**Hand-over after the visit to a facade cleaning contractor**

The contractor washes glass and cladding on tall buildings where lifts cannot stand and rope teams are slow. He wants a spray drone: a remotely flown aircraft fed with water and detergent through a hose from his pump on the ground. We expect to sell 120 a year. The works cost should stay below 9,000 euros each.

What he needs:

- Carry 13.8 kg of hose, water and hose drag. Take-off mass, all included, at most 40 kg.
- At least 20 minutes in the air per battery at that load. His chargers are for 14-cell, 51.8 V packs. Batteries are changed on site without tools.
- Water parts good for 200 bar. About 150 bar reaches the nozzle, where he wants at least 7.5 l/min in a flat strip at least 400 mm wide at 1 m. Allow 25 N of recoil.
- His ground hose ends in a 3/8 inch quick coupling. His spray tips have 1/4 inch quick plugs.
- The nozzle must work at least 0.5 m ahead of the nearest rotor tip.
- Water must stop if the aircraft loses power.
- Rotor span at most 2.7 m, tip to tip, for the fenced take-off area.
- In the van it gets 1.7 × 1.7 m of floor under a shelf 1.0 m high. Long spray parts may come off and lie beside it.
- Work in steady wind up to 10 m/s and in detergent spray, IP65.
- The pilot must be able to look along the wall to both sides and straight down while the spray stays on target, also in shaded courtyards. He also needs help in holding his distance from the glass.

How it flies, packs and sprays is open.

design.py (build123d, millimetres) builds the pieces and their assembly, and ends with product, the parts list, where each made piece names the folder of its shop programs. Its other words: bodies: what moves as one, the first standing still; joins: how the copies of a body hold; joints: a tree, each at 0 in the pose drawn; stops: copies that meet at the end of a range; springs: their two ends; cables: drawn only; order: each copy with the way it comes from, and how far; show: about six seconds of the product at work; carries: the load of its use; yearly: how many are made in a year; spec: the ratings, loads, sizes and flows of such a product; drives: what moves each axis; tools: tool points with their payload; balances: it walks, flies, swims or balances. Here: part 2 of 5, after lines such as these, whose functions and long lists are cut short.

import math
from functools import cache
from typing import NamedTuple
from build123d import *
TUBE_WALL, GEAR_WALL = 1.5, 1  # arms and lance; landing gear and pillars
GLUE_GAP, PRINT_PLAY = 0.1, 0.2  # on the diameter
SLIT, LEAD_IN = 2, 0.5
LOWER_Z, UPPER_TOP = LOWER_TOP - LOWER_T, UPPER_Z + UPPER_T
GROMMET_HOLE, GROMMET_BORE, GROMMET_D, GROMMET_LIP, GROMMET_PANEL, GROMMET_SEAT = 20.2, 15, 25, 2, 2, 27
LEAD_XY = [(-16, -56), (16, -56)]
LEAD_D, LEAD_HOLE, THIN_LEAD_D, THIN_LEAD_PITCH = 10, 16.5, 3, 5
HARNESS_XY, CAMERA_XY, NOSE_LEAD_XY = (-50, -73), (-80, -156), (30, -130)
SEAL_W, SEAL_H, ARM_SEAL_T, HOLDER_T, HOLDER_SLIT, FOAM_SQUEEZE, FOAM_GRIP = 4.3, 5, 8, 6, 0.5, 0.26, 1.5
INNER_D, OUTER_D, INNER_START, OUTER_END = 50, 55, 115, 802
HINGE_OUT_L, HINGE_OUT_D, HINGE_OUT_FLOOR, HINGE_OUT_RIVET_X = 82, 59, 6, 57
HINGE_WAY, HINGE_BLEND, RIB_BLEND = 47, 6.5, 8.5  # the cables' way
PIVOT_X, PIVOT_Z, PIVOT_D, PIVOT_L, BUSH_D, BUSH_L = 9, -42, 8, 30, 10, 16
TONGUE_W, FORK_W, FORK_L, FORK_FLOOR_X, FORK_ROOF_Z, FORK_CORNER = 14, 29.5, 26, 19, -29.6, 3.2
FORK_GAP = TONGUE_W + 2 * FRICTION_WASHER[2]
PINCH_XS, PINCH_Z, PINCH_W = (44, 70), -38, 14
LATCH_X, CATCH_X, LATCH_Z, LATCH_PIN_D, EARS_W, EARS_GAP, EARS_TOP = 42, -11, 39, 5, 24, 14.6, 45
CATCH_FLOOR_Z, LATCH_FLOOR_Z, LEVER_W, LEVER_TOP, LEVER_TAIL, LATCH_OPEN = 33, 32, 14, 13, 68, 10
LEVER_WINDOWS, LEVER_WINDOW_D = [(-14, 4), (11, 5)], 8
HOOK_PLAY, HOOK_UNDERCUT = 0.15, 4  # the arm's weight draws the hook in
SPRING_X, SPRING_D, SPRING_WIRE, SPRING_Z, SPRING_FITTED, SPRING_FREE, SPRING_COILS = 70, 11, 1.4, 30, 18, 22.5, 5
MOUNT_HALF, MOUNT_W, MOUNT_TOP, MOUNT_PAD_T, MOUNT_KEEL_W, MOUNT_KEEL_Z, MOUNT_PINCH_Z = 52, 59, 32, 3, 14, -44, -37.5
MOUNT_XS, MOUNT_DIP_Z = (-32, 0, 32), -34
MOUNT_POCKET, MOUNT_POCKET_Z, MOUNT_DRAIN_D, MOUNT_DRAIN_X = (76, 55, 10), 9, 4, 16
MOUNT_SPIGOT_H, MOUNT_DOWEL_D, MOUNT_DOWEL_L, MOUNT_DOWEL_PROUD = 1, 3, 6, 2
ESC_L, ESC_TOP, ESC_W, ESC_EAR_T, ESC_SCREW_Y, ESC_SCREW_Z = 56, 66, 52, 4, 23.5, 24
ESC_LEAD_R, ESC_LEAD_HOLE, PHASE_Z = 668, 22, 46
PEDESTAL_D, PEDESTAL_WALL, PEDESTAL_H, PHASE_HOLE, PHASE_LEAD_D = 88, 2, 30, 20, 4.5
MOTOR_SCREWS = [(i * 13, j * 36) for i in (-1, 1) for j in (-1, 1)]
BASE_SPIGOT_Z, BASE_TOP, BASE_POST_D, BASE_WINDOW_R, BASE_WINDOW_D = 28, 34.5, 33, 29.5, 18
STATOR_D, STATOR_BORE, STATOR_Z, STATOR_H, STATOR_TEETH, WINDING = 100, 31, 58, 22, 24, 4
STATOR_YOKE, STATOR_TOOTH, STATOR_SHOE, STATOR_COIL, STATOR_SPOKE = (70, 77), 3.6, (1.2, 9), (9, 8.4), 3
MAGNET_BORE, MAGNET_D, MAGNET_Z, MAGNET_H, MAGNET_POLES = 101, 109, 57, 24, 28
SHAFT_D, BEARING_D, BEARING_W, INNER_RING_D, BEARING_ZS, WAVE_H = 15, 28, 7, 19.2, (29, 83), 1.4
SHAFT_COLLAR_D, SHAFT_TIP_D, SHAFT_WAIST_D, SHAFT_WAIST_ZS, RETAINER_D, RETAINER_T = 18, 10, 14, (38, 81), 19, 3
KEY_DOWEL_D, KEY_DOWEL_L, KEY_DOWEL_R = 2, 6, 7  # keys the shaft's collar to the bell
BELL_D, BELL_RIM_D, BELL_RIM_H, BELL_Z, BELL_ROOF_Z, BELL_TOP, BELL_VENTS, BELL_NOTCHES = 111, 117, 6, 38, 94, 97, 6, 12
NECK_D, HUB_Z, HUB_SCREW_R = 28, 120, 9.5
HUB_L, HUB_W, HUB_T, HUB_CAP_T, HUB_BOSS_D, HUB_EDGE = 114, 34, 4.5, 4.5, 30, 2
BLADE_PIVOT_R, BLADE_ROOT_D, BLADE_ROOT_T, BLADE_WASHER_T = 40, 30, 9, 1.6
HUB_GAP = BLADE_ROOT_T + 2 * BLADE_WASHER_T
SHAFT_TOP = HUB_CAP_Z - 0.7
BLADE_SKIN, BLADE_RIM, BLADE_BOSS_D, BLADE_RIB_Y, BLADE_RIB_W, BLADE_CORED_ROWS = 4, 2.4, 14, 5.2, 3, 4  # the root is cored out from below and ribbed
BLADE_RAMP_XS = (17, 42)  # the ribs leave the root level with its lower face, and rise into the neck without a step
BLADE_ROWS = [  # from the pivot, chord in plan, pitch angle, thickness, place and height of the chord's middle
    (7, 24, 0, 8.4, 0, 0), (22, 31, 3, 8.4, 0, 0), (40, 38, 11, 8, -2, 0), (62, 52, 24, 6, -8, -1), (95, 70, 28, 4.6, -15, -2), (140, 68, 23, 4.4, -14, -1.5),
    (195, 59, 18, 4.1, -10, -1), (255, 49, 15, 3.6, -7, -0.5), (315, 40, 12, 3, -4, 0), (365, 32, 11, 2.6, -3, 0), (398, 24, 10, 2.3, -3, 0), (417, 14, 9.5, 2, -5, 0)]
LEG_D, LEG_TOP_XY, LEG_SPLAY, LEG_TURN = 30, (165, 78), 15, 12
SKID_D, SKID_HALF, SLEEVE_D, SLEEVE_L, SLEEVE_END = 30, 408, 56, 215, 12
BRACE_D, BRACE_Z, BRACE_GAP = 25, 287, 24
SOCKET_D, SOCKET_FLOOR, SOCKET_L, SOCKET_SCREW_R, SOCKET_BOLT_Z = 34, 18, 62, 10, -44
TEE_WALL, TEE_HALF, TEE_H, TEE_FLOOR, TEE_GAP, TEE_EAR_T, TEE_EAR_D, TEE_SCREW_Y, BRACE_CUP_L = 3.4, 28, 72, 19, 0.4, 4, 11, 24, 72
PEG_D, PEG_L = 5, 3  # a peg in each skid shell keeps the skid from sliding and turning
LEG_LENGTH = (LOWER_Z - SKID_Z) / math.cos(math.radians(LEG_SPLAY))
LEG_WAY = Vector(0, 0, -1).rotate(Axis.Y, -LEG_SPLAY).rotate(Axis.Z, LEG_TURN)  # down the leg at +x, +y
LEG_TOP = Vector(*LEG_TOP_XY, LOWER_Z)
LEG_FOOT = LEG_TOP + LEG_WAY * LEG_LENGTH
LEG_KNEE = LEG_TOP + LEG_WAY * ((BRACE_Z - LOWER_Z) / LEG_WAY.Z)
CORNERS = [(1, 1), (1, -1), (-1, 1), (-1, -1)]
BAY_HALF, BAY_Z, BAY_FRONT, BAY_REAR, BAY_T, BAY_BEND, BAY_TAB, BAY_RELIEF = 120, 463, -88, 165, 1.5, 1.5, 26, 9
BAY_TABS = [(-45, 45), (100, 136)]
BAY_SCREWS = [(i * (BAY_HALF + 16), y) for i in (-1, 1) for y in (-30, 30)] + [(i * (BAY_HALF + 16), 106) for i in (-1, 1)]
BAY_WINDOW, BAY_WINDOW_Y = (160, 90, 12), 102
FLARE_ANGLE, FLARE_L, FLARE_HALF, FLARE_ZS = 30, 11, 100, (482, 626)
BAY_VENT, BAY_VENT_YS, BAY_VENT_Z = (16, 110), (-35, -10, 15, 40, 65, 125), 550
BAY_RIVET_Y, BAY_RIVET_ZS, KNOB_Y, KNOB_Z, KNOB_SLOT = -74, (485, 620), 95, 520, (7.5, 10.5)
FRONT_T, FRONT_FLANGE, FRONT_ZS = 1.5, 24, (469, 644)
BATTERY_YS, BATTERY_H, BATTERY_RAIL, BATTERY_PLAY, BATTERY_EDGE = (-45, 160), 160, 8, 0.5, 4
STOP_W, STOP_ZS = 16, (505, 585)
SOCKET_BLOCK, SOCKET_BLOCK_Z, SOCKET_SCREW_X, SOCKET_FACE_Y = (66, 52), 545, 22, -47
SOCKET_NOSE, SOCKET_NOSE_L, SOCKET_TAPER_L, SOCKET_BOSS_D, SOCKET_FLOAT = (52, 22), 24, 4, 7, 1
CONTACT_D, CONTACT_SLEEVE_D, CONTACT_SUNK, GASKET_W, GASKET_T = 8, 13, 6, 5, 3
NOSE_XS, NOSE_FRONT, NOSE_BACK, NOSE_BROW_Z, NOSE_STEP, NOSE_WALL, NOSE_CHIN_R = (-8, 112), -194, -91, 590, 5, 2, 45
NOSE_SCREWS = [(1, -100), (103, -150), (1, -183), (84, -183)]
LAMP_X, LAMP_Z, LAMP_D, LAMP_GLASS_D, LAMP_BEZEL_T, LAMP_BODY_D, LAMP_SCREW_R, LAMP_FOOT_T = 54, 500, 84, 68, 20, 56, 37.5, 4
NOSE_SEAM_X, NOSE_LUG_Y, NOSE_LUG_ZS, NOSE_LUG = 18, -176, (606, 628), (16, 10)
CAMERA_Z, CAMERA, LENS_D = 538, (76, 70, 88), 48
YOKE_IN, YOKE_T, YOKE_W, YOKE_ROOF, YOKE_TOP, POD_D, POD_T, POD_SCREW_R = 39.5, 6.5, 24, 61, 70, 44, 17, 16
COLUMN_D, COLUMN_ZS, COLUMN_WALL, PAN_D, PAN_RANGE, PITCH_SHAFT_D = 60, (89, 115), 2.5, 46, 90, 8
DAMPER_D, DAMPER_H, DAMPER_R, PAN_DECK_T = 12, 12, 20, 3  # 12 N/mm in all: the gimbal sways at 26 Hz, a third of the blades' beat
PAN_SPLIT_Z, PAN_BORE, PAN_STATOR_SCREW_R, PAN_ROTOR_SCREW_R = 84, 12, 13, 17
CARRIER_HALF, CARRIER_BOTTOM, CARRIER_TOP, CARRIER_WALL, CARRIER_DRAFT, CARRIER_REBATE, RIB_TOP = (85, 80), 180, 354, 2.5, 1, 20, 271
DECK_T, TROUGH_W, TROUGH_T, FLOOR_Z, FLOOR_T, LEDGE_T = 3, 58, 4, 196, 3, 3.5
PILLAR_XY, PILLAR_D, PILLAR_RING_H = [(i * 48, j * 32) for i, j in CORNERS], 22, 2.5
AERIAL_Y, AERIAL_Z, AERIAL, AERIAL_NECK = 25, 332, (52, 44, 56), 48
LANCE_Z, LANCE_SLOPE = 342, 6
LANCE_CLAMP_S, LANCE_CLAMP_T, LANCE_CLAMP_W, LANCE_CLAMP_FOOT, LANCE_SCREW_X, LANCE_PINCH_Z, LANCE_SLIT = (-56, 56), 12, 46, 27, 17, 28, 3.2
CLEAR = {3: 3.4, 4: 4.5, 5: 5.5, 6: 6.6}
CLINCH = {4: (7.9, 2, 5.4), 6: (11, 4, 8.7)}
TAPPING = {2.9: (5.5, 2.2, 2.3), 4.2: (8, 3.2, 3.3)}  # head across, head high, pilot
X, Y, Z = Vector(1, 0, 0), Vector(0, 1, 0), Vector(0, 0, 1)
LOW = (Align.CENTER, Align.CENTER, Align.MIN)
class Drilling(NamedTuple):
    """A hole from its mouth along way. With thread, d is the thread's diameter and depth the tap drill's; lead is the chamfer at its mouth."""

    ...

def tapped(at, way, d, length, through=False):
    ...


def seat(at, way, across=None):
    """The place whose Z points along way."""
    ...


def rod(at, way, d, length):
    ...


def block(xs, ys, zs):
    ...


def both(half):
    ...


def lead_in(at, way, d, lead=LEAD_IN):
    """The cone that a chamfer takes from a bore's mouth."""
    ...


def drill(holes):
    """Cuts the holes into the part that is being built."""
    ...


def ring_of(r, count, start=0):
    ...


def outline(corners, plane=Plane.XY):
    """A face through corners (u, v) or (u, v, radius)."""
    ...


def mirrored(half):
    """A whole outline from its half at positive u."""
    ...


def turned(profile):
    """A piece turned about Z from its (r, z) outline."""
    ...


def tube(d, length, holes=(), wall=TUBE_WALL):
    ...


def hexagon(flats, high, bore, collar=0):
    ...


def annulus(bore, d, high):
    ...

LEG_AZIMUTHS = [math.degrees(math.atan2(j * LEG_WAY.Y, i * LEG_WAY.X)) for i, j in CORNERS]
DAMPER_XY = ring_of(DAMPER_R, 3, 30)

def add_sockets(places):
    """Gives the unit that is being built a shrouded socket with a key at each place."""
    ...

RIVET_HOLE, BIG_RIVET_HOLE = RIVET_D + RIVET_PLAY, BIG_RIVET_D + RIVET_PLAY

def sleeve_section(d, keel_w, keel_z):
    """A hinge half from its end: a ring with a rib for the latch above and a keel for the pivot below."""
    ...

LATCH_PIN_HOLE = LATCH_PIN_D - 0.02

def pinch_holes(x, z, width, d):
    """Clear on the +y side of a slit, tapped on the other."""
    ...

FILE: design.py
OUTER_HINGE_HOLES = [Drilling((PIVOT_X, FORK_W / 2, PIVOT_Z), -Y, PIVOT_D + 0.02, FORK_W, reamed=True, lead=LEAD_IN),
                     Drilling((LATCH_X, EARS_W / 2, LATCH_Z), -Y, LATCH_PIN_HOLE, EARS_W, reamed=True, lead=LEAD_IN), *(h for x in PINCH_XS for h in pinch_holes(x, PINCH_Z, PINCH_W, 4))]
OUTER_RIVET_HOLE = Drilling((HINGE_OUT_RIVET_X, HINGE_OUT_D / 2, 0), -Y, RIVET_HOLE, HINGE_OUT_D)
FORK_KEEL_Z, LUG_Z = PIVOT_Z - PIVOT_X, PINCH_Z - 9
SPRING_POCKET = SPRING_D + 0.6


def fork_outline(more=0):
    return outline(mirrored([(FORK_GAP / 2 + more, FORK_KEEL_Z - 5), (FORK_GAP / 2 + more, FORK_ROOF_Z + more, FORK_CORNER + more)]), Plane.YZ)


def make_outer_hinge():
    """Two nested disc springs under the pivot's head squeeze the fork on the friction washers with 2 kN: 8.5 N m, against the 6.9 N m of the arm's weight."""
    r, dip, tail = HINGE_OUT_D / 2 + 0.5, PINCH_Z + 4, LATCH_FLOOR_Z + 1.5
    side = [(0, FORK_KEEL_Z, PIVOT_X - 0.01), (22, FORK_KEEL_Z, 3), (30, dip + 1, HINGE_BLEND), (PINCH_XS[0], LUG_Z, 6), (sum(PINCH_XS) / 2, dip + 1, 8), (PINCH_XS[1], LUG_Z, 6), (HINGE_OUT_L, dip),
            (HINGE_OUT_L, tail), (62, tail, HINGE_BLEND), (52, EARS_TOP, 5), (32, EARS_TOP, 5), (19, r, HINGE_BLEND), (0, r)]
    with BuildPart() as hinge:
        extrude(sleeve_section(HINGE_OUT_D, PINCH_W, LUG_Z), HINGE_OUT_L, dir=X)
        extrude(sleeve_section(HINGE_OUT_D, FORK_W, FORK_KEEL_Z), FORK_L, dir=X)
        extrude(outline(side, Plane.XZ), HINGE_OUT_D, both=True, mode=Mode.INTERSECT)
        add([rod((0, 0, 0), X, HINGE_WAY, HINGE_OUT_L), rod((HINGE_OUT_FLOOR, 0, 0), X, OUTER_D + GLUE_GAP, HINGE_OUT_L)], mode=Mode.SUBTRACT)
        add(lead_in((HINGE_OUT_L, 0, 0), -X, OUTER_D + GLUE_GAP), mode=Mode.SUBTRACT)
        extrude(fork_outline(), FORK_FLOOR_X, mode=Mode.SUBTRACT)
        loft([fork_outline(LEAD_IN), Pos(2 * LEAD_IN, 0, 0) * fork_outline(-LEAD_IN)], ruled=True, mode=Mode.SUBTRACT)
        add([block((0, HINGE_OUT_L), both(EARS_GAP / 2), (LATCH_FLOOR_Z, EARS_TOP + 1)), block((0, HINGE_OUT_L), both(SLIT / 2), (FORK_KEEL_Z - 1, 0))], mode=Mode.SUBTRACT)
        add(rod((SPRING_X, 0, SPRING_Z), Z, SPRING_POCKET, 10), mode=Mode.SUBTRACT)
        drill([*OUTER_HINGE_HOLES, OUTER_RIVET_HOLE])
    return hinge.part


LEVER_HOLES = [Drilling((0, LEVER_W / 2, 0), -Y, LATCH_PIN_D + 0.3, LEVER_W, lead=LEAD_IN),  # its play takes up the tolerance between the two pins
               *(Drilling((x, LEVER_W / 2, z), -Y, LEVER_WINDOW_D, LEVER_W) for x, z in LEVER_WINDOWS)]
LEVER_SPRING_AT = (SPRING_X - LATCH_X, 0, SPRING_Z + SPRING_FITTED - LATCH_Z)


def make_latch_lever():
    """A rocker: its sloping nose rides over the catch pin, and its hook drops behind it.
    The rear heel meets the hinge when the tail is pressed; the front heel keeps the spring seated while the arm is folded."""
    pin = LATCH_PIN_D / 2
    hook, tip = CATCH_X - LATCH_X - pin - HOOK_PLAY, CATCH_FLOOR_Z - LATCH_Z
    lean = math.tan(math.radians(HOOK_UNDERCUT))
    side = [(hook - tip * lean, tip, 1), (hook - (pin + 1.5) * lean, pin + 1.5, pin + 0.1), (-28, pin + 1.5, 4), (-19.5, LATCH_FLOOR_Z - LATCH_Z + 0.3, 1.5), (12, -5), (21, 7, 4), (LEVER_TAIL - 8, 7, 4), (LEVER_TAIL, 9, 1.5), (LEVER_TAIL, LEVER_TOP, 1.5),
            (hook + 4, LEVER_TOP, 8), (hook - 18, 8, 2), (hook - 3.5, tip, 2)]
    with BuildPart() as lever:
        extrude(outline(side, Plane.XZ), LEVER_W / 2, both=True)
        add(rod(LEVER_SPRING_AT, -Z, SPRING_POCKET, 10), mode=Mode.SUBTRACT)
        drill(LEVER_HOLES)
    return lever.part


def make_latch_spring():
    return annulus(SPRING_D - 2 * SPRING_WIRE, SPRING_D, SPRING_FITTED)


MOUNT_BORE, MOUNT_SPIGOT_D, MOUNT_SPIGOT_TOP = OUTER_D + 2 * GLUE_GAP, PEDESTAL_D - 2 * PEDESTAL_WALL - 0.4, MOUNT_TOP + MOUNT_SPIGOT_H
MOUNT_DOWEL_R = (PEDESTAL_D - PEDESTAL_WALL) / 2


def mount_section():
    """The extruded section: a tube seat with a keel, under a flat pad."""
    half, keel, pad = MOUNT_W / 2, MOUNT_KEEL_W / 2, MOUNT_TOP - MOUNT_PAD_T
    with BuildSketch() as section:
        add(outline(mirrored([(keel, MOUNT_KEEL_Z, 1), (keel, -32.5, 2), (half, -14, 22), (half, pad, 0.8), (PEDESTAL_D / 2, pad, 0.5), (PEDESTAL_D / 2, MOUNT_SPIGOT_TOP, 0.5)])))
        Circle(MOUNT_BORE / 2, mode=Mode.SUBTRACT)
    return section.sketch


MOUNT_SIDE_HOLES = [h for x in MOUNT_XS for h in (*pinch_holes(x, MOUNT_PINCH_Z, MOUNT_KEEL_W, 4), Drilling((x, MOUNT_W / 2, 0), -Y, BIG_RIVET_HOLE, MOUNT_W))]
MOUNT_DRAINS = [Drilling((x, MOUNT_W / 2, MOUNT_POCKET_Z + MOUNT_DRAIN_D / 2 - 0.5), -Y, MOUNT_DRAIN_D, MOUNT_W) for x in both(MOUNT_DRAIN_X)]
MOUNT_TOP_HOLES = [*(Drilling((*xy, MOUNT_SPIGOT_TOP), -Z, CLEAR[4], MOUNT_PAD_T + MOUNT_SPIGOT_H) for xy in MOTOR_SCREWS),
                   Drilling((MOUNT_DOWEL_R, 0, MOUNT_SPIGOT_TOP), -Z, MOUNT_DOWEL_D - 0.02, MOUNT_SPIGOT_TOP - OUTER_D / 2, reamed=True)]
MOUNT_END_HOLES = [tapped((-MOUNT_HALF, y, ESC_SCREW_Z), X, 4, 10) for y in both(ESC_SCREW_Y)]


def make_motor_mount():
    lug, dip, step = MOUNT_KEEL_Z + 0.5, MOUNT_DIP_Z, MOUNT_XS[2]
    keel = [(MOUNT_HALF, MOUNT_SPIGOT_TOP), (MOUNT_HALF, dip), (step + 11, dip, 6.5), (step + 4, lug, 4), (step - 4, lug, 4), (step - 11, dip, 6.5), (11, dip, 6.5), (4, lug, 4)]
    pad = [(MOUNT_HALF, -MOUNT_W / 2 - 1), (MOUNT_HALF, MOUNT_W / 2 + 1), (40, MOUNT_W / 2 + 1, 8), (22, PEDESTAL_D / 2 + 1, 20)]
    with BuildPart() as mount:
        extrude(Plane.YZ * mount_section(), MOUNT_HALF, both=True)
        extrude(outline(mirrored(keel), Plane.XZ), PEDESTAL_D, both=True, mode=Mode.INTERSECT)
        extrude(outline(mirrored([(x, -y, *r) for x, y, *r in pad[:1:-1]] + pad)), -2 * MOUNT_KEEL_Z, both=True, mode=Mode.INTERSECT)
        add(Pos(0, 0, MOUNT_TOP) * annulus(MOUNT_SPIGOT_D, 2 * PEDESTAL_D, MOUNT_SPIGOT_H), mode=Mode.SUBTRACT)
        add([block(both(MOUNT_HALF), both(SLIT / 2), (MOUNT_KEEL_Z, 0)), lead_in((-MOUNT_HALF, 0, 0), X, MOUNT_BORE)], mode=Mode.SUBTRACT)
        with BuildSketch(Plane.XY.offset(MOUNT_POCKET_Z)):
            RectangleRounded(*MOUNT_POCKET)
        extrude(amount=MOUNT_TOP, mode=Mode.SUBTRACT)
        drill(MOUNT_SIDE_HOLES + MOUNT_DRAINS + MOUNT_TOP_HOLES + MOUNT_END_HOLES)
    return mount.part


def make_arm_plug():
    """Its ribs are drawn as they lie in the tube."""
    bore = OUTER_D / 2 - TUBE_WALL
    ribs = [corner for z in (-2.5, -6, -9.5) for corner in ((bore - 1.2, z), (bore + 0.02, z), (bore + 0.02, z - 0.9), (bore - 1.2, z - 0.9))]
    return turned([(0, 4), (OUTER_D / 2 + 1, 4, 3), (OUTER_D / 2 + 1, 0), (bore - 1.2, 0), *ribs, (bore - 1.2, -12), (bore - 2.8, -12), (bore - 2.8, 1.5), (0, 1.5)])


def make_motor_controller():
    """A potted, finned case that rides on the tube, with two ears against the mount's end. Its leads are potted in, and end in their plugs at the power board."""
    with BuildPart() as esc:
        extrude(outline([(0, 18), (0, ESC_TOP, 2), (10 - ESC_L, ESC_TOP, 5), (-ESC_L, 30, 3), (-ESC_L, 18)], Plane.XZ), ESC_W / 2, both=True)
        add([block((-ESC_L, -ESC_EAR_T), sorted((y, 2 * y)), (0, ESC_SCREW_Z + 6)) for y in both(ESC_SCREW_Y - 5)], mode=Mode.SUBTRACT)
        add([block((-ESC_EAR_T, 0), sorted((y * 18, y * (ESC_SCREW_Y + 5))), (18, ESC_SCREW_Z + 6)) for y in (-1, 1)])
        add([block((x, x + 3), sorted((y, 2 * y)), (36, ESC_TOP + 1)) for x in range(-42, -5, 7) for y in both(ESC_W / 2 - 4)], mode=Mode.SUBTRACT)
        add(rod((0, 0, 0), -X, OUTER_D + 0.4, ESC_L), mode=Mode.SUBTRACT)
        drill([Drilling((0, y, ESC_SCREW_Z), -X, CLEAR[4], ESC_EAR_T) for y in both(ESC_SCREW_Y)])
    return esc.part


# ---- Motors and propellers

PEDESTAL_HOLES = [Drilling((-PEDESTAL_D / 2, 0, PHASE_Z - MOUNT_TOP), X, PHASE_HOLE, 5)]
BASE_HOLES = [tapped((*xy, BASE_SPIGOT_Z), Z, 4, BASE_TOP - BASE_SPIGOT_Z, True) for xy in MOTOR_SCREWS]
BASE_WINDOWS = ring_of(BASE_WINDOW_R, 8)
BASE_END = BEARING_ZS[1] + BEARING_W
NECK_HOLES = [tapped((*xy, HUB_Z), -Z, 4, 11) for xy in ring_of(HUB_SCREW_R, 4, 45)]
SHAFT_HOLES = [tapped((0, 0, BEARING_ZS[0]), Z, 5, 11), tapped((0, 0, SHAFT_TOP), -Z, 5, 12)]
SHAFT_KEY_HOLE = Drilling((KEY_DOWEL_R, 0, BELL_ROOF_Z), -Z, KEY_DOWEL_D - 0.02, KEY_DOWEL_L / 2 + 0.5, False, reamed=True)
BELL_KEY_HOLE = Drilling((KEY_DOWEL_R, 0, BELL_ROOF_Z), Z, KEY_DOWEL_D + 0.2, KEY_DOWEL_L / 2 + 0.5, False)


PEDESTAL_NOTCH = (MOUNT_DOWEL_D + 0.3, MOUNT_DOWEL_PROUD + 0.5)  # wide and deep


def make_pedestal():
    """The mount's spigot centres it, and the dowel in its notch turns the grommet toward the controller."""
    with BuildPart() as pedestal:
        add(tube(PEDESTAL_D, PEDESTAL_H, PEDESTAL_HOLES, PEDESTAL_WALL))
        add([lead_in((0, 0, z), way, PEDESTAL_D - 2 * PEDESTAL_WALL) for z, way in ((0, Z), (PEDESTAL_H, -Z))], mode=Mode.SUBTRACT)
        add(block((0, PEDESTAL_D), both(PEDESTAL_NOTCH[0] / 2), (0, PEDESTAL_NOTCH[1])), mode=Mode.SUBTRACT)
    return pedestal.part


def base_profiles():
    """Outside from the foot up; the lower and the upper bearing's seat, each from its mouth inward."""
    spigot, seat_r, way, post = PEDESTAL_D / 2 - PEDESTAL_WALL - 0.2, BEARING_D / 2, BEARING_D / 2 - 1.5, (STATOR_BORE - 0.04) / 2
    outside = [(spigot - 0.5, BASE_SPIGOT_Z), (spigot, BASE_SPIGOT_Z + 0.5), (spigot, PEDESTAL_H), (PEDESTAL_D / 2, PEDESTAL_H), (PEDESTAL_D / 2, BASE_TOP - 1), (PEDESTAL_D / 2 - 1, BASE_TOP),
               (BASE_POST_D / 2, BASE_TOP, 1), (BASE_POST_D / 2, STATOR_Z), (post, STATOR_Z), (post, BASE_END - 0.3), (post - 0.3, BASE_END)]
    lower = [(seat_r + 0.5, BASE_SPIGOT_Z), (seat_r - 0.005, BASE_SPIGOT_Z + 0.5), (seat_r - 0.005, BEARING_ZS[0] + BEARING_W), (way, BEARING_ZS[0] + BEARING_W)]
    upper = [(seat_r + 0.5, BASE_END), (seat_r + 0.01, BASE_END - 0.5), (seat_r + 0.01, BEARING_ZS[1] - WAVE_H), (way, BEARING_ZS[1] - WAVE_H)]
    return outside, lower, upper


def make_motor_base():
    outside, lower, upper = base_profiles()
    with BuildPart() as base:
        add(turned(outside + upper + lower[::-1]))
        add([rod((*xy, BASE_SPIGOT_Z), Z, BASE_WINDOW_D, BASE_TOP - BASE_SPIGOT_Z) for xy in BASE_WINDOWS], mode=Mode.SUBTRACT)
        drill(BASE_HOLES)
    return base.part


def make_stator():
    """312 g of laminations and 142 g of winding, on an aluminium spider of 33 g."""
    bore, root, tip = STATOR_YOKE[0] / 2, STATOR_YOKE[1] / 2, STATOR_D / 2 - 0.2
    with BuildPart() as stator:
        with BuildSketch():
            Circle(root)
            Circle(bore, mode=Mode.SUBTRACT)
            with PolarLocations((bore + tip) / 2, STATOR_TEETH):
                Rectangle(tip - bore - 1, STATOR_TOOTH)
            with PolarLocations(tip - STATOR_SHOE[0] / 2, STATOR_TEETH):
                Rectangle(*STATOR_SHOE)
            Circle(STATOR_BORE / 2 + 2)
            with PolarLocations(root / 2, 6, 30):
                Rectangle(root - 3, STATOR_SPOKE)
            Circle(STATOR_BORE / 2, mode=Mode.SUBTRACT)
        extrude(amount=STATOR_H)
        with BuildSketch(Plane.XY.offset(-WINDING)):
            with PolarLocations(root + 0.5 + STATOR_COIL[0] / 2, STATOR_TEETH):
                Rectangle(*STATOR_COIL)
        extrude(amount=STATOR_H + 2 * WINDING)
    return stator.part


def make_magnet_ring():
    with BuildPart() as ring:
        with BuildSketch():
            Circle(MAGNET_D / 2 - 0.03)
            Circle(MAGNET_BORE / 2, mode=Mode.SUBTRACT)
            with PolarLocations(MAGNET_BORE / 2, MAGNET_POLES):
                Rectangle(4.4, 2, mode=Mode.SUBTRACT)
        extrude(amount=MAGNET_H)
    return ring.part


def shaft_profile():
    """The upper bearing is pressed on by its inner ring before the shaft goes in. The lower journal slides into its bearing, and is bonded there."""
    slip, tight, collar, tip, waist = SHAFT_D / 2 - 0.01, SHAFT_D / 2 + 0.005, SHAFT_COLLAR_D / 2, SHAFT_TIP_D / 2 - 0.01, SHAFT_WAIST_ZS[1]
    return [(slip - 0.5, BEARING_ZS[0]), (slip, BEARING_ZS[0] + 0.5), (slip, waist + 1), (tight, BEARING_ZS[1]), (tight, BASE_END),
            (collar, BASE_END), (collar, BELL_ROOF_Z), (tip, BELL_ROOF_Z), (tip, SHAFT_TOP - 0.5), (tip - 0.5, SHAFT_TOP)]


def make_motor_shaft():
    with BuildPart() as shaft:
        add(turned([(0, BEARING_ZS[0]), *shaft_profile(), (0, SHAFT_TOP)]))
        add(Pos(0, 0, SHAFT_WAIST_ZS[0]) * annulus(SHAFT_WAIST_D, SHAFT_COLLAR_D, SHAFT_WAIST_ZS[1] - SHAFT_WAIST_ZS[0]), mode=Mode.SUBTRACT)
        drill([*SHAFT_HOLES, SHAFT_KEY_HOLE])
    return shaft.part


RETAINER_PROFILE = [(RETAINER_D / 2 - 1, -RETAINER_T), (RETAINER_D / 2, 1 - RETAINER_T), (RETAINER_D / 2, 0)]


def make_retainer():
    return turned([(CLEAR[5] / 2, -RETAINER_T), *RETAINER_PROFILE, (CLEAR[5] / 2, 0)])


def bell_profiles():
    """Outside from the skirt up, and inside from the mouth to the roof."""
    skirt, rim, neck, ring = BELL_D / 2, BELL_RIM_D / 2, NECK_D / 2, MAGNET_D / 2
    outside = [(skirt - 0.2, BELL_Z), (skirt, BELL_Z + 0.2), (skirt, BELL_TOP - BELL_RIM_H - 3), (rim, BELL_TOP - BELL_RIM_H), (rim, BELL_TOP - 1.5), (rim - 1.5, BELL_TOP), (neck, BELL_TOP, 3), (neck, HUB_Z - 0.5), (neck - 0.5, HUB_Z)]
    inside = [(ring + 0.3, BELL_Z), (ring, BELL_Z + 0.5), (ring, MAGNET_Z + MAGNET_H), (ring - 0.6, MAGNET_Z + MAGNET_H), (ring - 0.6, BELL_ROOF_Z, 1), (SHAFT_TIP_D / 2, BELL_ROOF_Z)]
    return outside, inside


def bell_openings():
    vent = [(20, -6, 4), (47, -20.5, 4), (52, 0, 30), (47, 20.5, 4), (20, 6, 4)]
    return [Rot(0, 0, 360 * k / BELL_VENTS) * outline(vent) for k in range(BELL_VENTS)]


BELL_NOTCH_D = 24
BELL_NOTCH_XY = ring_of((BELL_D + BELL_NOTCH_D) / 2 + 0.3, BELL_NOTCHES)


def make_bell():
    outside, inside = bell_profiles()
    with BuildPart() as bell:
        add(turned([*outside, (SHAFT_TIP_D / 2, HUB_Z), *inside[::-1]]))
        extrude([Pos(0, 0, BELL_ROOF_Z - 0.5) * vent for vent in bell_openings()], BELL_TOP - BELL_ROOF_Z + 1, mode=Mode.SUBTRACT)
        add([rod((*xy, BELL_TOP), -Z, BELL_NOTCH_D, BELL_RIM_H + 4) for xy in BELL_NOTCH_XY], mode=Mode.SUBTRACT)
        drill([*NECK_HOLES, BELL_KEY_HOLE])
    return bell.part


def hub_holes(plate, top):
    pivots = [Drilling((x, 0, plate), -Z, PIVOT_D + 0.02, plate, reamed=True, lead=LEAD_IN) for x in both(BLADE_PIVOT_R)]
    return [*pivots, *(Drilling((*h.at[:2], top), -Z, CLEAR[4], top) for h in NECK_HOLES)]


HUB_HOLES = [*hub_holes(HUB_T, HUB_T + HUB_GAP), Drilling((0, 0, HUB_T + HUB_GAP), -Z, SHAFT_TIP_D + 0.02, HUB_T + HUB_GAP, reamed=True)]
HUB_CAP_HOLES = [*hub_holes(HUB_CAP_T, HUB_CAP_T), Drilling((0, 0, HUB_CAP_T), -Z, CLEAR[5], HUB_CAP_T)]


def make_hub():
    with BuildPart() as hub:
        with BuildSketch():
            SlotOverall(HUB_L, HUB_W)
        extrude(amount=HUB_T)
        Cylinder(HUB_BOSS_D / 2, HUB_T + HUB_GAP, align=LOW)
        drill(HUB_HOLES)
        add(lead_in((0, 0, 0), Z, HUB_HOLES[-1].d), mode=Mode.SUBTRACT)
    return hub.part


def make_hub_cap():
    with BuildPart() as cap:
        with BuildSketch():
            SlotOverall(HUB_L, HUB_W)
        extrude(amount=HUB_CAP_T)
        chamfer(cap.edges().group_by(Axis.Z)[-1], HUB_EDGE)
        drill(HUB_CAP_HOLES)
    return cap.part


def blade_point(row, hand, along, up):
    """(y, z) on a cambered aerofoil that turns into an oval near the root. along and up go round a circle; the leading edge lies toward hand * y."""
    _, chord, pitch, thick, middle, height = row
    foil, y = min(pitch / 9, 1), along * chord / 2
    return hand * (middle + y), height + y * math.tan(math.radians(pitch)) + thick / 2 * up * (1 + 0.4 * foil * along) * (1 + 0.45 * foil * up)


def blade_section(row, hand):
    return Wire([Edge.make_spline([(row[0], *blade_point(row, hand, *way)) for way in ring_of(1, 20, 90)], periodic=True, parameters=list(range(21)))])


@cache
def blade_hollow(hand):
    """Follows the upper face and runs out of the lower one; three ribs lead from the boss along the neck."""
    def section(row, skin):
        roof = [(y, z - skin) for y, z in (blade_point(row, hand, along, math.sqrt(1 - along**2)) for along in (-0.8, -0.4, 0, 0.4, 0.8))]
        return Wire.make_polygon([(row[0], *corner) for corner in (*roof, (roof[-1][0] + 0.6 * hand, -30), (roof[0][0] - 0.6 * hand, -30))])

    floor, rim, boss, rib = BLADE_ROOT_T / 2 - BLADE_SKIN, BLADE_ROOT_D / 2 - BLADE_RIM, BLADE_BOSS_D / 2, BLADE_RIB_W / 2
    with BuildPart() as hollow:
        add(Solid.make_loft([section(row, BLADE_SKIN if n < BLADE_CORED_ROWS else BLADE_SKIN + 1.6) for n, row in enumerate(BLADE_ROWS[:BLADE_CORED_ROWS + 1])], True))
        add(turned([(boss, floor), (rim, floor), (rim + 0.2, -BLADE_ROOT_T), (boss - 0.2, -BLADE_ROOT_T)]))
        for y in (0, *both(BLADE_RIB_Y)):
            extrude(outline([(y + u, v) for u, v in mirrored([(rib - 0.4, -31), (rib + 0.2, 20)])], Plane.YZ), BLADE_ROWS[BLADE_CORED_ROWS][0] + 1, mode=Mode.SUBTRACT)
    return hollow.part


@cache
def blade(hand):
    r, half, hole = BLADE_ROOT_D / 2, BLADE_ROOT_T / 2, PIVOT_D / 2 + 0.1
    with BuildPart() as piece:
        add(Solid.make_loft([blade_section(row, hand) for row in BLADE_ROWS]))
        add(turned([(hole, -half), (r - 0.3, -half), (r, 0), (r - 0.3, half), (hole, half)]))
        extrude(outline([(r - BLADE_RIM, 0), (r - BLADE_RIM, -half), (BLADE_RAMP_XS[0], -half), (BLADE_RAMP_XS[1], 0)], Plane.XZ), BLADE_BOSS_D / 2, both=True)
        add(blade_hollow(hand), mode=Mode.SUBTRACT)
    return piece.part


def make_left_blade():
    return blade(1)


def make_right_blade():
    return blade(-1)


# ---- Landing gear

LEG_L = LEG_LENGTH - SOCKET_FLOOR - TEE_FLOOR
BRACE_HALF = LEG_KNEE.X - BRACE_GAP
SOCKET_FACE = Rot(0, LEG_SPLAY, 0)
SOCKET_HOLES = [tapped(tuple((SOCKET_FACE * Pos(*xy, 0)).position), -SOCKET_FACE.z_axis.direction, 5, 10.5) for xy in ring_of(SOCKET_SCREW_R, 3)]
SOCKET_BOLT_HOLE = Drilling((0, SOCKET_D / 2, SOCKET_BOLT_Z), -Y, CLEAR[4], SOCKET_D)
LEG_HOLES = [Drilling((0, LEG_D / 2, LEG_L + SOCKET_FLOOR + SOCKET_BOLT_Z), -Y, CLEAR[4], LEG_D)]
SKID_HOLES = [Drilling((SKID_D / 2, 0, SKID_HALF + y), -X, PEG_D, SKID_D) for y in both(LEG_FOOT.Y)]
SKID_WAY = Vector(0, math.sqrt(1 - LEG_WAY.Y**2), -LEG_WAY.Y)  # in a skid tee, whose Z runs up the leg
BRACE_WAY = Vector(math.sqrt(1 - LEG_WAY.X**2), 0, LEG_WAY.X)  # in a brace tee
SOCKET_TOP = 6
SOCKET_PROFILE = [(SOCKET_D / 2 - 0.5, -SOCKET_L), (SOCKET_D / 2, 0.5 - SOCKET_L), (SOCKET_D / 2, SOCKET_TOP)]
SOCKET_BORE = [((LEG_D + GLUE_GAP) / 2 + 0.5, -SOCKET_L), ((LEG_D + GLUE_GAP) / 2, 0.5 - SOCKET_L), ((LEG_D + GLUE_GAP) / 2, -SOCKET_FLOOR)]


def make_leg():
    return tube(LEG_D, LEG_L, LEG_HOLES, GEAR_WALL)


def make_skid():
    return tube(SKID_D, 2 * SKID_HALF, SKID_HOLES, GEAR_WALL)

def make_brace():
    return tube(BRACE_D, 2 * BRACE_HALF, wall=GEAR_WALL)


def make_leg_socket():
    with BuildPart() as socket:
        add(turned([*SOCKET_PROFILE, (0, SOCKET_TOP), (0, -SOCKET_FLOOR), *SOCKET_BORE[::-1]]))
        split(bisect_by=Plane(SOCKET_FACE), keep=Keep.BOTTOM)
        drill([*SOCKET_HOLES, SOCKET_BOLT_HOLE])
    return socket.part


def barrel(d, start, end):
    return turned([(0, start - 0.6), (d / 2, start, 1.5), (d / 2, end, 1.5), (0, end + 0.6)])


SKID_SEAT = seat((0, 0, 0), SKID_WAY, X)
BRACE_CUP = seat((0, 0, 0), BRACE_WAY.rotate(Axis.Z, 90), X)
SKID_TEE_SCREWS = [(y, z) for y in both(TEE_SCREW_Y) for z in (27, TEE_H - 12)]
BRACE_TEE_SCREWS = [(-TEE_SCREW_Y, z) for z in both(TEE_HALF - 10)] + [tuple((BRACE_CUP * Pos(0, y, BRACE_GAP + 12)).position)[1:] for y in both(TEE_SCREW_Y - 2.5)]
TEE_SEAT_X = TEE_GAP + TEE_EAR_T


def tee_shell(barrels, bores, screws, ears, hand):
    """Half of a tee, on the side hand * x of both tubes' axes; each ear points away from its tube."""
    with BuildPart() as shell:
        for outside in barrels:
            add(outside)
        for (y, z), angle in zip(screws, ears):
            with BuildSketch(Plane.YZ) as ear:
                with Locations(Pos(y, z) * Rot(0, 0, angle) * Pos(-3, 0)):
                    SlotCenterToCenter(6, TEE_EAR_D)
            extrude(ear.sketch, TEE_SEAT_X, dir=X, taper=2)
        for bore in bores:
            add(bore, mode=Mode.SUBTRACT)
        drill([Drilling((0, y, z), X, CLEAR[4], TEE_SEAT_X) for y, z in screws])
        split(bisect_by=Plane.YZ.offset(TEE_GAP))
        if hand < 0:
            mirror(about=Plane.YZ, mode=Mode.REPLACE)
    return shell.part


def stepped_bore(d, ledge, end):
    return turned([(0, 0), (d / 2 - 0.8, 0), (d / 2 - 0.8, ledge - 0.02), (d / 2, ledge), (d / 2, end), (0, end)])


def skid_bores():
    pegs = [Solid.make_cone(PEG_D / 2 - 0.03, PEG_D / 2 - 0.15, PEG_L + 0.5, Plane(X * i * (SKID_D / 2 + 0.5), z_dir=X * -i)) for i in (-1, 1)]
    return [rod(SKID_WAY * -(TEE_HALF + 1), SKID_WAY, SKID_D, 2 * TEE_HALF + 2) - pegs, stepped_bore(LEG_D, TEE_FLOOR, TEE_H + 1) - pegs]


def brace_bores():
    return [rod((0, 0, -TEE_HALF - 1), Z, LEG_D, 2 * TEE_HALF + 2), BRACE_CUP * stepped_bore(BRACE_D, BRACE_GAP, BRACE_CUP_L + 1)]


def skid_shell(hand):
    barrels = [SKID_SEAT * barrel(SKID_D + 2 * TEE_WALL, -TEE_HALF, TEE_HALF), barrel(LEG_D + 2 * TEE_WALL - 1, 0, TEE_H)]
    return tee_shell(barrels, skid_bores(), SKID_TEE_SCREWS, (180, 180, 0, 0), hand)


def brace_shell(hand):
    cup, slant = BRACE_D / 2 + TEE_WALL - 0.5, math.degrees(math.asin(BRACE_WAY.Z))
    ribs = [turned([(0, z - 0.5), (cup + 4, z + 0.6), (cup + 4, z + 2.6), (0, z + 3.7)]) for z in range(BRACE_CUP_L - 24, BRACE_CUP_L - 6, 7)]
    barrels = [barrel(LEG_D + 2 * TEE_WALL, -TEE_HALF, TEE_HALF), *(BRACE_CUP * one for one in (barrel(2 * cup, 0, BRACE_CUP_L), *ribs))]
    return tee_shell(barrels, brace_bores(), BRACE_TEE_SCREWS, (180, 180, slant + 90, slant - 90), hand)


def make_right_skid_shell():
    return skid_shell(1)


def make_left_skid_shell():
    return skid_shell(-1)


def make_right_brace_shell():
    return brace_shell(1)


def make_left_brace_shell():
    return brace_shell(-1)


SLEEVE_BORE = SKID_D - FOAM_GRIP


def make_skid_sleeve():
    r, bore = SLEEVE_D / 2, SLEEVE_BORE / 2
    return turned([(bore, 0), (r - 7, 0), (r - 7, 8), (r, 8, 6), (r, SLEEVE_L - 3, 9), (r - 10, SLEEVE_L - 3), (r - 12, SLEEVE_L), (0, SLEEVE_L), (0, SLEEVE_L - SLEEVE_END), (bore, SLEEVE_L - SLEEVE_END)])


def leg_place(point, i, j, side):
    """A frame on the leg of corner i, j, with Z up the leg and Y as near to side as can be."""
    up = Vector(-i * LEG_WAY.X, -j * LEG_WAY.Y, -LEG_WAY.Z)
    return seat((i * point.X, j * point.Y, point.Z), up, side.cross(up))


LEG_SOCKETS = [Pos(i * LEG_TOP.X, j * LEG_TOP.Y, LOWER_Z) * Rot(0, 0, a) * Rot(0, -LEG_SPLAY, 0) for (i, j), a in zip(CORNERS, LEG_AZIMUTHS)]
SKID_TEES = [leg_place(LEG_FOOT, i, j, Y * j) for i, j in CORNERS]
BRACE_TEES = [leg_place(LEG_KNEE, i, j, X * -i) for i, j in CORNERS]

# ---- Battery bay

BAY_FLOOR = BAY_Z + BAY_T
BAY_FLOOR_HOLES = [(GROMMET_HOLE, *HARNESS_XY), *((CLINCH[6][2], *xy) for xy in PILLAR_XY)]
FRONT_HALF = BAY_HALF - BAY_T
FRONT_HOLES = [(SOCKET_BOSS_D + 2 * SOCKET_FLOAT, x, SOCKET_BLOCK_Z) for x in both(SOCKET_SCREW_X)]
FRONT_VENTS = [(x, BAY_VENT_Z) for x in (-90, -65, 65, 90)]
BATTERY_HALF = FRONT_HALF - BATTERY_PLAY
BATTERY_HOLES = [tapped((i * BATTERY_HALF, KNOB_Y, KNOB_Z), X * -i, 6, 13) for i in (-1, 1)]
SOCKET_BOSS_Y = BAY_FRONT - 0.2
SOCKET_BLOCK_HOLES = [tapped((x, SOCKET_BOSS_Y, z), Y, 4, 11) for _, x, z in FRONT_HOLES]
SOCKET_FACE_AT = Plane((0, SOCKET_FACE_Y, SOCKET_BLOCK_Z), x_dir=X, z_dir=Y)
BAY_RIVET_HOLES = [Drilling((-BAY_HALF, BAY_RIVET_Y, z), X, RIVET_HOLE, 2 * BAY_HALF) for z in BAY_RIVET_ZS]


def flare(length):
    """A lip that leads the battery in: it leaves a wall's end along X and bends toward +Y, away from the wall's inner face."""
    turn, outer = math.radians(FLARE_ANGLE), BAY_BEND + BAY_T
    way, out, half = Vector(math.cos(turn), math.sin(turn)), Vector(-math.sin(turn), math.cos(turn)), math.tan(turn / 2)
    end = Vector(0, outer) - out * outer + way * FLARE_L
    with BuildPart() as lip:
        extrude(outline([(-1, 0), (outer * half, 0, outer), tuple(end)[:2], tuple(end + out * BAY_T)[:2], (BAY_BEND * half, BAY_T, BAY_BEND), (-1, BAY_T)]), length / 2, both=True)
    return lip.part


def make_bay():
    inner, outer, tab, under = BAY_BEND, BAY_BEND + BAY_T, BAY_HALF + BAY_TAB, LOWER_Z - BAY_T
    half = [(BAY_HALF, BAY_Z, outer), (BAY_HALF, under, inner), (tab, under), (tab, LOWER_Z), (FRONT_HALF, LOWER_Z, outer), (FRONT_HALF, BAY_FLOOR, inner)]
    edges = [BAY_FRONT, *(y for span in BAY_TABS for y in span), BAY_REAR]
    with BuildPart() as bay:
        extrude(outline(mirrored(half), Plane.XZ.offset(-BAY_FRONT)), BAY_REAR - BAY_FRONT, dir=Y)
        add([block(both(tab), span, (LOWER_Z - BAY_RELIEF, LOWER_Z)) for span in zip(edges[::2], edges[1::2])], mode=Mode.SUBTRACT)
        with BuildSketch(Plane.YZ):
            with Locations([(y, BAY_VENT_Z) for y in BAY_VENT_YS]):
                SlotOverall(*BAY_VENT[::-1], rotation=90)
            with Locations((KNOB_Y, KNOB_Z)):
                SlotOverall(*KNOB_SLOT[::-1])
        extrude(amount=tab, both=True, mode=Mode.SUBTRACT)
        with BuildSketch(Plane.XY.offset(BAY_Z)):
            with Locations((0, BAY_WINDOW_Y)):
                RectangleRounded(*BAY_WINDOW)
        extrude(amount=BAY_T, mode=Mode.SUBTRACT)
        add(seat((0, BAY_REAR, BAY_FLOOR), -X, Y) * flare(2 * FLARE_HALF))
        add([seat((i * FRONT_HALF, BAY_REAR, sum(FLARE_ZS) / 2), Z * -i, Y) * flare(FLARE_ZS[1] - FLARE_ZS[0]) for i in (-1, 1)])
        drill(BAY_RIVET_HOLES)
        drill([Drilling((x, y, BAY_Z), Z, d, BAY_T) for d, x, y in BAY_FLOOR_HOLES] + [Drilling((*xy, under), Z, CLINCH[4][2], BAY_T) for xy in BAY_SCREWS])
    return bay.part


def make_bay_front():
    """A tab on each flange is bent in, and stops the battery before its contacts bottom."""
    stop, inner, outer = BATTERY_YS[0], FRONT_HALF - FRONT_T, BAY_BEND + FRONT_T
    half = [(FRONT_HALF, BAY_FRONT, outer), (FRONT_HALF, stop, outer), (FRONT_HALF - STOP_W, stop), (FRONT_HALF - STOP_W, stop - FRONT_T), (inner, stop - FRONT_T, BAY_BEND), (inner, BAY_FRONT + FRONT_T, BAY_BEND)]
    with BuildPart() as front:
        extrude(outline(mirrored(half), Plane.XY.offset(FRONT_ZS[0])), FRONT_ZS[1] - FRONT_ZS[0])
        add([block(both(BAY_HALF), (BAY_FRONT + FRONT_FLANGE, 0), sorted(span)) for span in zip(FRONT_ZS, STOP_ZS)], mode=Mode.SUBTRACT)
        with BuildSketch(Plane.XZ):
            with Locations(FRONT_VENTS):
                SlotOverall(*BAY_VENT[::-1], rotation=90)
        extrude(amount=-BAY_FRONT, mode=Mode.SUBTRACT)
        drill(BAY_RIVET_HOLES + [Drilling((x, BAY_FRONT, z), Y, d, FRONT_T) for d, x, z in FRONT_HOLES])
    return front.part


def socket_nose(more, y):
    wide, high = (size / 2 + more for size in SOCKET_NOSE)
    return outline(mirrored([(wide, -high, 6 + more), (wide, high, 6 + more)]), SOCKET_FACE_AT.offset(y - SOCKET_FACE_Y))


def make_battery():
    """Its contacts are female, and lie in insulating sleeves deep in its port."""
    half, (front, rear), top, port = BATTERY_HALF, BATTERY_YS, BAY_FLOOR + BATTERY_H, SOCKET_FACE_Y + SOCKET_NOSE_L + 1
    with BuildPart() as pack:
        extrude(outline(mirrored([(half, BAY_FLOOR, 8), (half, top, 12)]), Plane.XZ.offset(-front)), rear - front, dir=Y)
        chamfer(pack.edges().group_by(Axis.Y)[0], BATTERY_EDGE)
        add(block(both(half - 30), BATTERY_YS, (BAY_FLOOR, BAY_FLOOR + BATTERY_RAIL)), mode=Mode.SUBTRACT)
        add([block((x, x + 8), (front + 25, rear - 35), (top - 4, top)) for x in range(-84, 85, 20)], mode=Mode.SUBTRACT)
        handle = mirrored([(60, rear), (60, rear + 34, 14)]), mirrored([(48, rear), (48, rear + 22, 6)])
        extrude(outline(handle[0], Plane.XY.offset(KNOB_Z)) - outline(handle[1], Plane.XY.offset(KNOB_Z)), 22)
        add([rod((x, rear, top - 30), Y, d, 1.5) for x, d in ((-50, 16), (-10, 5), (5, 5), (20, 5), (35, 5))])  # button and charge lamps
        loft([socket_nose(1.2, front), socket_nose(0.2, front + 2), socket_nose(0.2, port)], ruled=True, mode=Mode.SUBTRACT)
        add([rod((x, port, SOCKET_BLOCK_Z), -Y, CONTACT_SLEEVE_D, port - front - CONTACT_SUNK) for x, _ in LEAD_XY])
        drill(BATTERY_HOLES + [Drilling((x, front + CONTACT_SUNK, SOCKET_BLOCK_Z), Y, CONTACT_D + 0.1, port - front - CONTACT_SUNK, lead=1) for x, _ in LEAD_XY])
    return pack.part


def make_battery_socket():
    """Floats on two bosses in the bay's front. Its tapered nose finds the battery's port before the pins in it meet their contacts; the leads' clamp screws lie inside the gasket."""
    tip, pin = SOCKET_FACE_Y + SOCKET_NOSE_L, CONTACT_D / 2
    with BuildPart() as socket:
        with BuildSketch(SOCKET_FACE_AT):
            RectangleRounded(*SOCKET_BLOCK, 6)
        extrude(amount=BAY_FRONT + FRONT_T - SOCKET_FACE_Y)
        add([rod(h.at, Y, SOCKET_BOSS_D, 2 * FRONT_T) for h in SOCKET_BLOCK_HOLES])
        loft([socket_nose(0, SOCKET_FACE_Y), socket_nose(0, tip - SOCKET_TAPER_L), socket_nose(-2, tip)], ruled=True)
        drill(SOCKET_BLOCK_HOLES + [Drilling((x, tip, SOCKET_BLOCK_Z), -Y, CONTACT_SLEEVE_D + 1, SOCKET_NOSE_L) for x, _ in LEAD_XY])
        contact = turned([(0, 0), (pin, 0), (pin, SOCKET_NOSE_L - 4), (pin - 1, SOCKET_NOSE_L - 2), (0, SOCKET_NOSE_L - 2)])
        add([seat((x, SOCKET_FACE_Y, SOCKET_BLOCK_Z), Y) * contact for x, _ in LEAD_XY])
        drill([Drilling((*xy, SOCKET_BLOCK_Z), Z, LEAD_D, SOCKET_BLOCK[1]) for xy in LEAD_XY])
        drill([Drilling((x, SOCKET_FACE_Y, SOCKET_BLOCK_Z + 16), -Y, 6, 2) for x, _ in LEAD_XY])
    return socket.part


def make_socket_gasket():
    with BuildPart() as gasket:
        with BuildSketch():
            RectangleRounded(*SOCKET_BLOCK, 6)
            RectangleRounded(*(size - 2 * GASKET_W for size in SOCKET_BLOCK), 2, mode=Mode.SUBTRACT)
        extrude(amount=GASKET_T)
    return gasket.part


# ---- Nose, lamp and camera

LAMP_FACE = NOSE_FRONT + NOSE_STEP
LAMP_SCREWS = [(LAMP_X + x, LAMP_Z + z) for x, z in ring_of(LAMP_SCREW_R, 3, 90)]
LAMP_HOLES = [Drilling((*xy, LAMP_BEZEL_T), -Z, d, depth) for xy in ring_of(LAMP_SCREW_R, 3, 90) for d, depth in ((3.2, LAMP_BEZEL_T), (6, LAMP_BEZEL_T - LAMP_FOOT_T))]


def nose_body(inset):
    """A square brow over a chin that narrows to the lamp; open at the back and the top."""
    (left, right), r, past = NOSE_XS, NOSE_CHIN_R - inset, 1 if inset else 0
    low = LAMP_Z - r
    chin = [(left + inset, NOSE_BROW_Z + 10), (left + inset, NOSE_BROW_Z - 5, 20), (LAMP_X - r + 2, low, r - 6), (LAMP_X + r - 1, low, r - 6), (right - inset, NOSE_BROW_Z - 20, 20), (right - inset, NOSE_BROW_Z + 10)]
    brow = [(left + inset, NOSE_BACK + past), (left + inset, NOSE_FRONT + inset, 10 - inset), (right - inset, NOSE_FRONT + inset, 10 - inset), (right - inset, NOSE_BACK + past)]
    with BuildPart() as body:
        extrude(outline(chin, Plane.XZ.offset(-NOSE_BACK - past)), NOSE_BACK + past - LAMP_FACE - inset)
        extrude(outline(brow, Plane.XY.offset(NOSE_BROW_Z + inset)), LOWER_Z + past - NOSE_BROW_Z - inset)
    return body.part


def make_nose():
    pilot = TAPPING[4.2][2]
    with BuildPart() as nose:
        add(nose_body(0))
        add(nose_body(NOSE_WALL), mode=Mode.SUBTRACT)
        add([rod((*xy, LOWER_Z), -Z, 16, 18) for xy in NOSE_SCREWS])
        add([block(sorted((x - 6, x + 6)), (NOSE_FRONT + 1, y), (LOWER_Z - 18, LOWER_Z)) for x, y in NOSE_SCREWS[3:]])
        add([rod((x, NOSE_FRONT + 1, z), -Y, 7, 3) for x in (8, 96) for z in (NOSE_BROW_Z + 8, LOWER_Z - 36)])
        add([rod((NOSE_XS[1] - 1, NOSE_LUG_Y, z), X, *NOSE_LUG) for z in NOSE_LUG_ZS])
        add(block((NOSE_SEAM_X - 0.6, NOSE_SEAM_X + 0.6), (NOSE_FRONT, NOSE_FRONT + 0.6), (NOSE_BROW_Z, LOWER_Z)), mode=Mode.SUBTRACT)
        add([rod((NOSE_XS[1] + NOSE_LUG[1] - 1, NOSE_LUG_Y, z), -X, NOSE_LUG[0] / 2, NOSE_LUG[1] - 2) for z in NOSE_LUG_ZS], mode=Mode.SUBTRACT)
        drill([Drilling((*xy, LOWER_Z), -Z, pilot, 16, False) for xy in NOSE_SCREWS])
        add([rod((x, LAMP_FACE, z), Y, 7, 13) for x, z in LAMP_SCREWS])
        drill([Drilling((LAMP_X, LAMP_FACE, LAMP_Z), Y, LAMP_BODY_D + 1, NOSE_WALL), *(Drilling((x, LAMP_FACE, z), Y, TAPPING[2.9][2], 11, False) for x, z in LAMP_SCREWS)])
    return nose.part


def make_lamp():
    r, glass = LAMP_D / 2, LAMP_GLASS_D / 2
    with BuildPart() as lamp:
        add(turned([(0, -40), (LAMP_BODY_D / 2, -40, 6), (LAMP_BODY_D / 2, 0), (r, 0), (r, LAMP_BEZEL_T, 4), (glass, LAMP_BEZEL_T), (glass, LAMP_BEZEL_T - 6), (0, LAMP_BEZEL_T - 6)]))
        drill(LAMP_HOLES)
        add_sockets([seat((0, 0, -40), -Z)])
    return lamp.part


def make_lamp_glass():
    """A lens for the diode in a sunk ring."""
    return turned([(0, 0), (LAMP_GLASS_D / 2, 0), (LAMP_GLASS_D / 2, 4), (20, 6), (18, 4), (9, 4), (6, 7, 6), (0, 7)])


YOKE_OUT = YOKE_IN + YOKE_T
POD_SCREWS = ring_of(POD_SCREW_R, 2, 90)
POD_FLOOR = 3.5
POD_PROFILE = [(POD_D / 2, 0), (POD_D / 2, POD_T - 7), (POD_D / 2 - 1, POD_T - 7), (POD_D / 2 - 1, POD_T - 1), (POD_D / 2 - 2, POD_T), (12, POD_T), (12, POD_T + 1.5)]
POD_HOLES = [h for xy in POD_SCREWS for h in (Drilling((*xy, POD_T), -Z, 3.2, POD_T), Drilling((*xy, POD_T), -Z, 6.2, POD_T - POD_FLOOR, False))]
STUB_L = YOKE_OUT - CAMERA[0] / 2 + 9
PITCH_FLAT = PITCH_SHAFT_D / 2 - 1


# The gimbal's heights count from the pitch axis.
GIMBAL_TOP = LOWER_Z - CAMERA_Z
PAN_DECK_Z = GIMBAL_TOP - DAMPER_H
PAN_TOP = PAN_DECK_Z - PAN_DECK_T
PAN_STATOR_HOLES = [tapped((*xy, PAN_TOP), -Z, 3, 6.5) for xy in ring_of(PAN_STATOR_SCREW_R, 3, 90)]
PAN_ROTOR_HOLES = [tapped((*xy, YOKE_TOP), Z, 3, 8.5) for xy in ring_of(PAN_ROTOR_SCREW_R, 3, 30)]
PAN_HOUSING_HOLES = [Drilling((*xy, PAN_DECK_Z), -Z, CLEAR[3], PAN_DECK_T) for xy in DAMPER_XY + [h.at[:2] for h in PAN_STATOR_HOLES]]
PAN_HOUSING_WAY = 19
DAMPER_HOLES = [Drilling((0, 0, z), way, 3, 4.5, False, 4.5) for z, way in ((0, Z), (DAMPER_H, -Z))]


def pan_housing_profiles():
    """Outside from the foot up; the lower and the upper hollow, each from its mouth inward."""
    r, bore, (foot, top) = COLUMN_D / 2, COLUMN_D / 2 - COLUMN_WALL, COLUMN_ZS
    return [(r - 1.5, foot), (r, foot + 1.5), (r, top)], [(bore, foot), (bore, PAN_TOP), (PAN_HOUSING_WAY / 2, PAN_TOP)], [(bore, top), (bore, PAN_DECK_Z), (PAN_HOUSING_WAY / 2, PAN_DECK_Z)]


def make_pan_housing():
    """Hangs on three dampers, and carries the pan motor under its deck."""
    outside, lower, upper = pan_housing_profiles()
    with BuildPart() as housing:
        add(turned(outside + upper + lower[::-1]))
        drill(PAN_HOUSING_HOLES)
    return housing.part


def make_damper():
    r = DAMPER_D / 2
    with BuildPart() as damper:
        add(turned([(0, 0), (r, 0), (r, 2), (r - 1.5, DAMPER_H / 2, 6), (r, DAMPER_H - 2), (r, DAMPER_H), (0, DAMPER_H)]))
        drill(DAMPER_HOLES)
    return damper.part


def pan_hub(play):
    """The rotor's hollow hub, which the stator's bearings hold."""
    return [(8 + play, PAN_SPLIT_Z - 0.5 * (not play)), (8 + play, PAN_SPLIT_Z + 2 - play), (11 + play, PAN_SPLIT_Z + 2 - play), (11 + play, PAN_SPLIT_Z + 8 + play), (PAN_BORE / 2, PAN_SPLIT_Z + 8 + play)]


def make_pan_stator():
    with BuildPart() as stator:
        add(turned([(PAN_BORE / 2, PAN_TOP), (16.5, PAN_TOP), (16.5, PAN_TOP - 4), (PAN_D / 2, PAN_TOP - 4, 1), (PAN_D / 2, PAN_SPLIT_Z), *pan_hub(0.05)]))
        drill(PAN_STATOR_HOLES)
    return stator.part


def make_pan_rotor():
    with BuildPart() as rotor:
        add(turned([(PAN_BORE / 2, YOKE_TOP), (PAN_D / 2, YOKE_TOP, 1), (PAN_D / 2, PAN_SPLIT_Z - 0.5), *pan_hub(0)]))
        drill(PAN_ROTOR_HOLES)
    return rotor.part


def make_camera_yoke():
    """Two arms under the pan motor."""
    arms = mirrored([(YOKE_IN, YOKE_ROOF, 6), (YOKE_IN, 0), (YOKE_OUT, 0), (YOKE_OUT, YOKE_TOP, 12)])
    with BuildPart() as yoke:
        extrude(outline(arms, Plane.XZ), YOKE_W / 2, both=True)
        add([rod((x, 0, 0), X, POD_D, YOKE_T) for x in (YOKE_IN, -YOKE_OUT)])
        add(rod((0, 0, YOKE_TOP), -Z, PAN_D - 2, YOKE_TOP - YOKE_ROOF))
        drill([Drilling(at, -Z, d, YOKE_TOP - YOKE_ROOF) for d, at in ((22, (0, 0, YOKE_TOP)), *((CLEAR[3], h.at) for h in PAN_ROTOR_HOLES))])
        drill([Drilling((-YOKE_OUT, y, z), X, d, 2 * YOKE_OUT) for d, (y, z) in ((PITCH_SHAFT_D + 3, (0, 0)), *((TAPPING[2.9][2], spot) for spot in POD_SCREWS))])
    return yoke.part


def make_pitch_stator():
    with BuildPart() as stator:
        add(turned([(0, POD_T - 3), (12, POD_T - 3), (12, 2), (5, 2), (5, 0), *POD_PROFILE, (0, POD_PROFILE[-1][1])]))
        drill(POD_HOLES)
    return stator.part


def make_pitch_rotor():
    r = PITCH_SHAFT_D / 2
    with BuildPart() as rotor:
        add(turned([(0, -STUB_L), (r, -STUB_L), (r, 2.05), (11.95, 2.05), (11.95, POD_T - 3.05), (0, POD_T - 3.05)]))
        add(block(both(r), (PITCH_FLAT, r), (-STUB_L, CAMERA[0] / 2 - YOKE_OUT)), mode=Mode.SUBTRACT)
    return rotor.part


def idler_profile():
    stub = PITCH_SHAFT_D / 2 - 0.03
    shoulder = CAMERA[0] / 2 + 0.2 - YOKE_OUT
    return [(stub - 0.5, -STUB_L), (stub, 0.5 - STUB_L), (stub, shoulder), (stub + 1.4, shoulder), (stub + 1.4, 0), *POD_PROFILE]


def make_pitch_idler():
    with BuildPart() as idler:
        add(turned([(0, -STUB_L), *idler_profile(), (0, POD_PROFILE[-1][1])]))
        drill(POD_HOLES)
    return idler.part


CAMERA_SOCKETS = [seat((x, CAMERA[1] / 2, 10), Y, X) for x in both(8)]  # supply and video


def make_camera():
    wide, deep, high = CAMERA
    with BuildPart() as camera:
        Box(wide, deep, high)
        fillet(camera.edges().filter_by(Axis.Y), 14)
        chamfer(camera.faces().filter_by(Axis.Y).edges(), 5)
        drill([Drilling((-wide / 2, 0, 0), X, PITCH_SHAFT_D, 10), Drilling((0, -deep / 2, 0), Y, LENS_D, 4)])
        screws = [seat((i * (wide / 2 - 12), -deep / 2, j * (high / 2 - 12)), Y) for i, j in CORNERS]
        add([place * annulus(4.4, 6, 1.5) for place in screws] + [place * hexagon(2, 1.5, 0.5) for place in screws], mode=Mode.SUBTRACT)
        add_sockets(CAMERA_SOCKETS)
        add(rod((wide / 2, 0, 0), -X, PITCH_SHAFT_D + 0.04, 9) - block((0, wide), both(deep), (PITCH_FLAT + 0.02, high)), mode=Mode.SUBTRACT)
    return camera.part


def make_camera_lens():
    r = LENS_D / 2
    return turned([(0, 0), (r, 0), (r, 13, 1.5), (r - 5, 13), (r - 7, 9), (r - 11, 9), (r - 12, 7), (5, 10, 14), (0, 10)])


# ---- Carrier and water path

LANCE = Pos(0, 0, LANCE_Z) * Rot(90 + LANCE_SLOPE, 0, 0)  # Z forward along the lance, Y up
LANCE_WAY, LANCE_UP = LANCE.z_axis.direction, LANCE.y_axis.direction
FLOOR_TOP = FLOOR_Z + FLOOR_T
LEDGE_TOP = FLOOR_TOP + LEDGE_T
LANCE_SCREWS = [LANCE * seat((x, -LANCE_CLAMP_FOOT - TROUGH_T, s), -Y) for s in LANCE_CLAMP_S for x in both(LANCE_SCREW_X)]
CARRIER_GATE = (PILLAR_XY[0][0], 0, CARRIER_TOP)
CARRIER_LEAN = math.tan(math.radians(CARRIER_DRAFT))


def carrier_half(z, inset=0):
    return [half + (AERIAL_Z - z) * CARRIER_LEAN - inset for half in CARRIER_HALF]
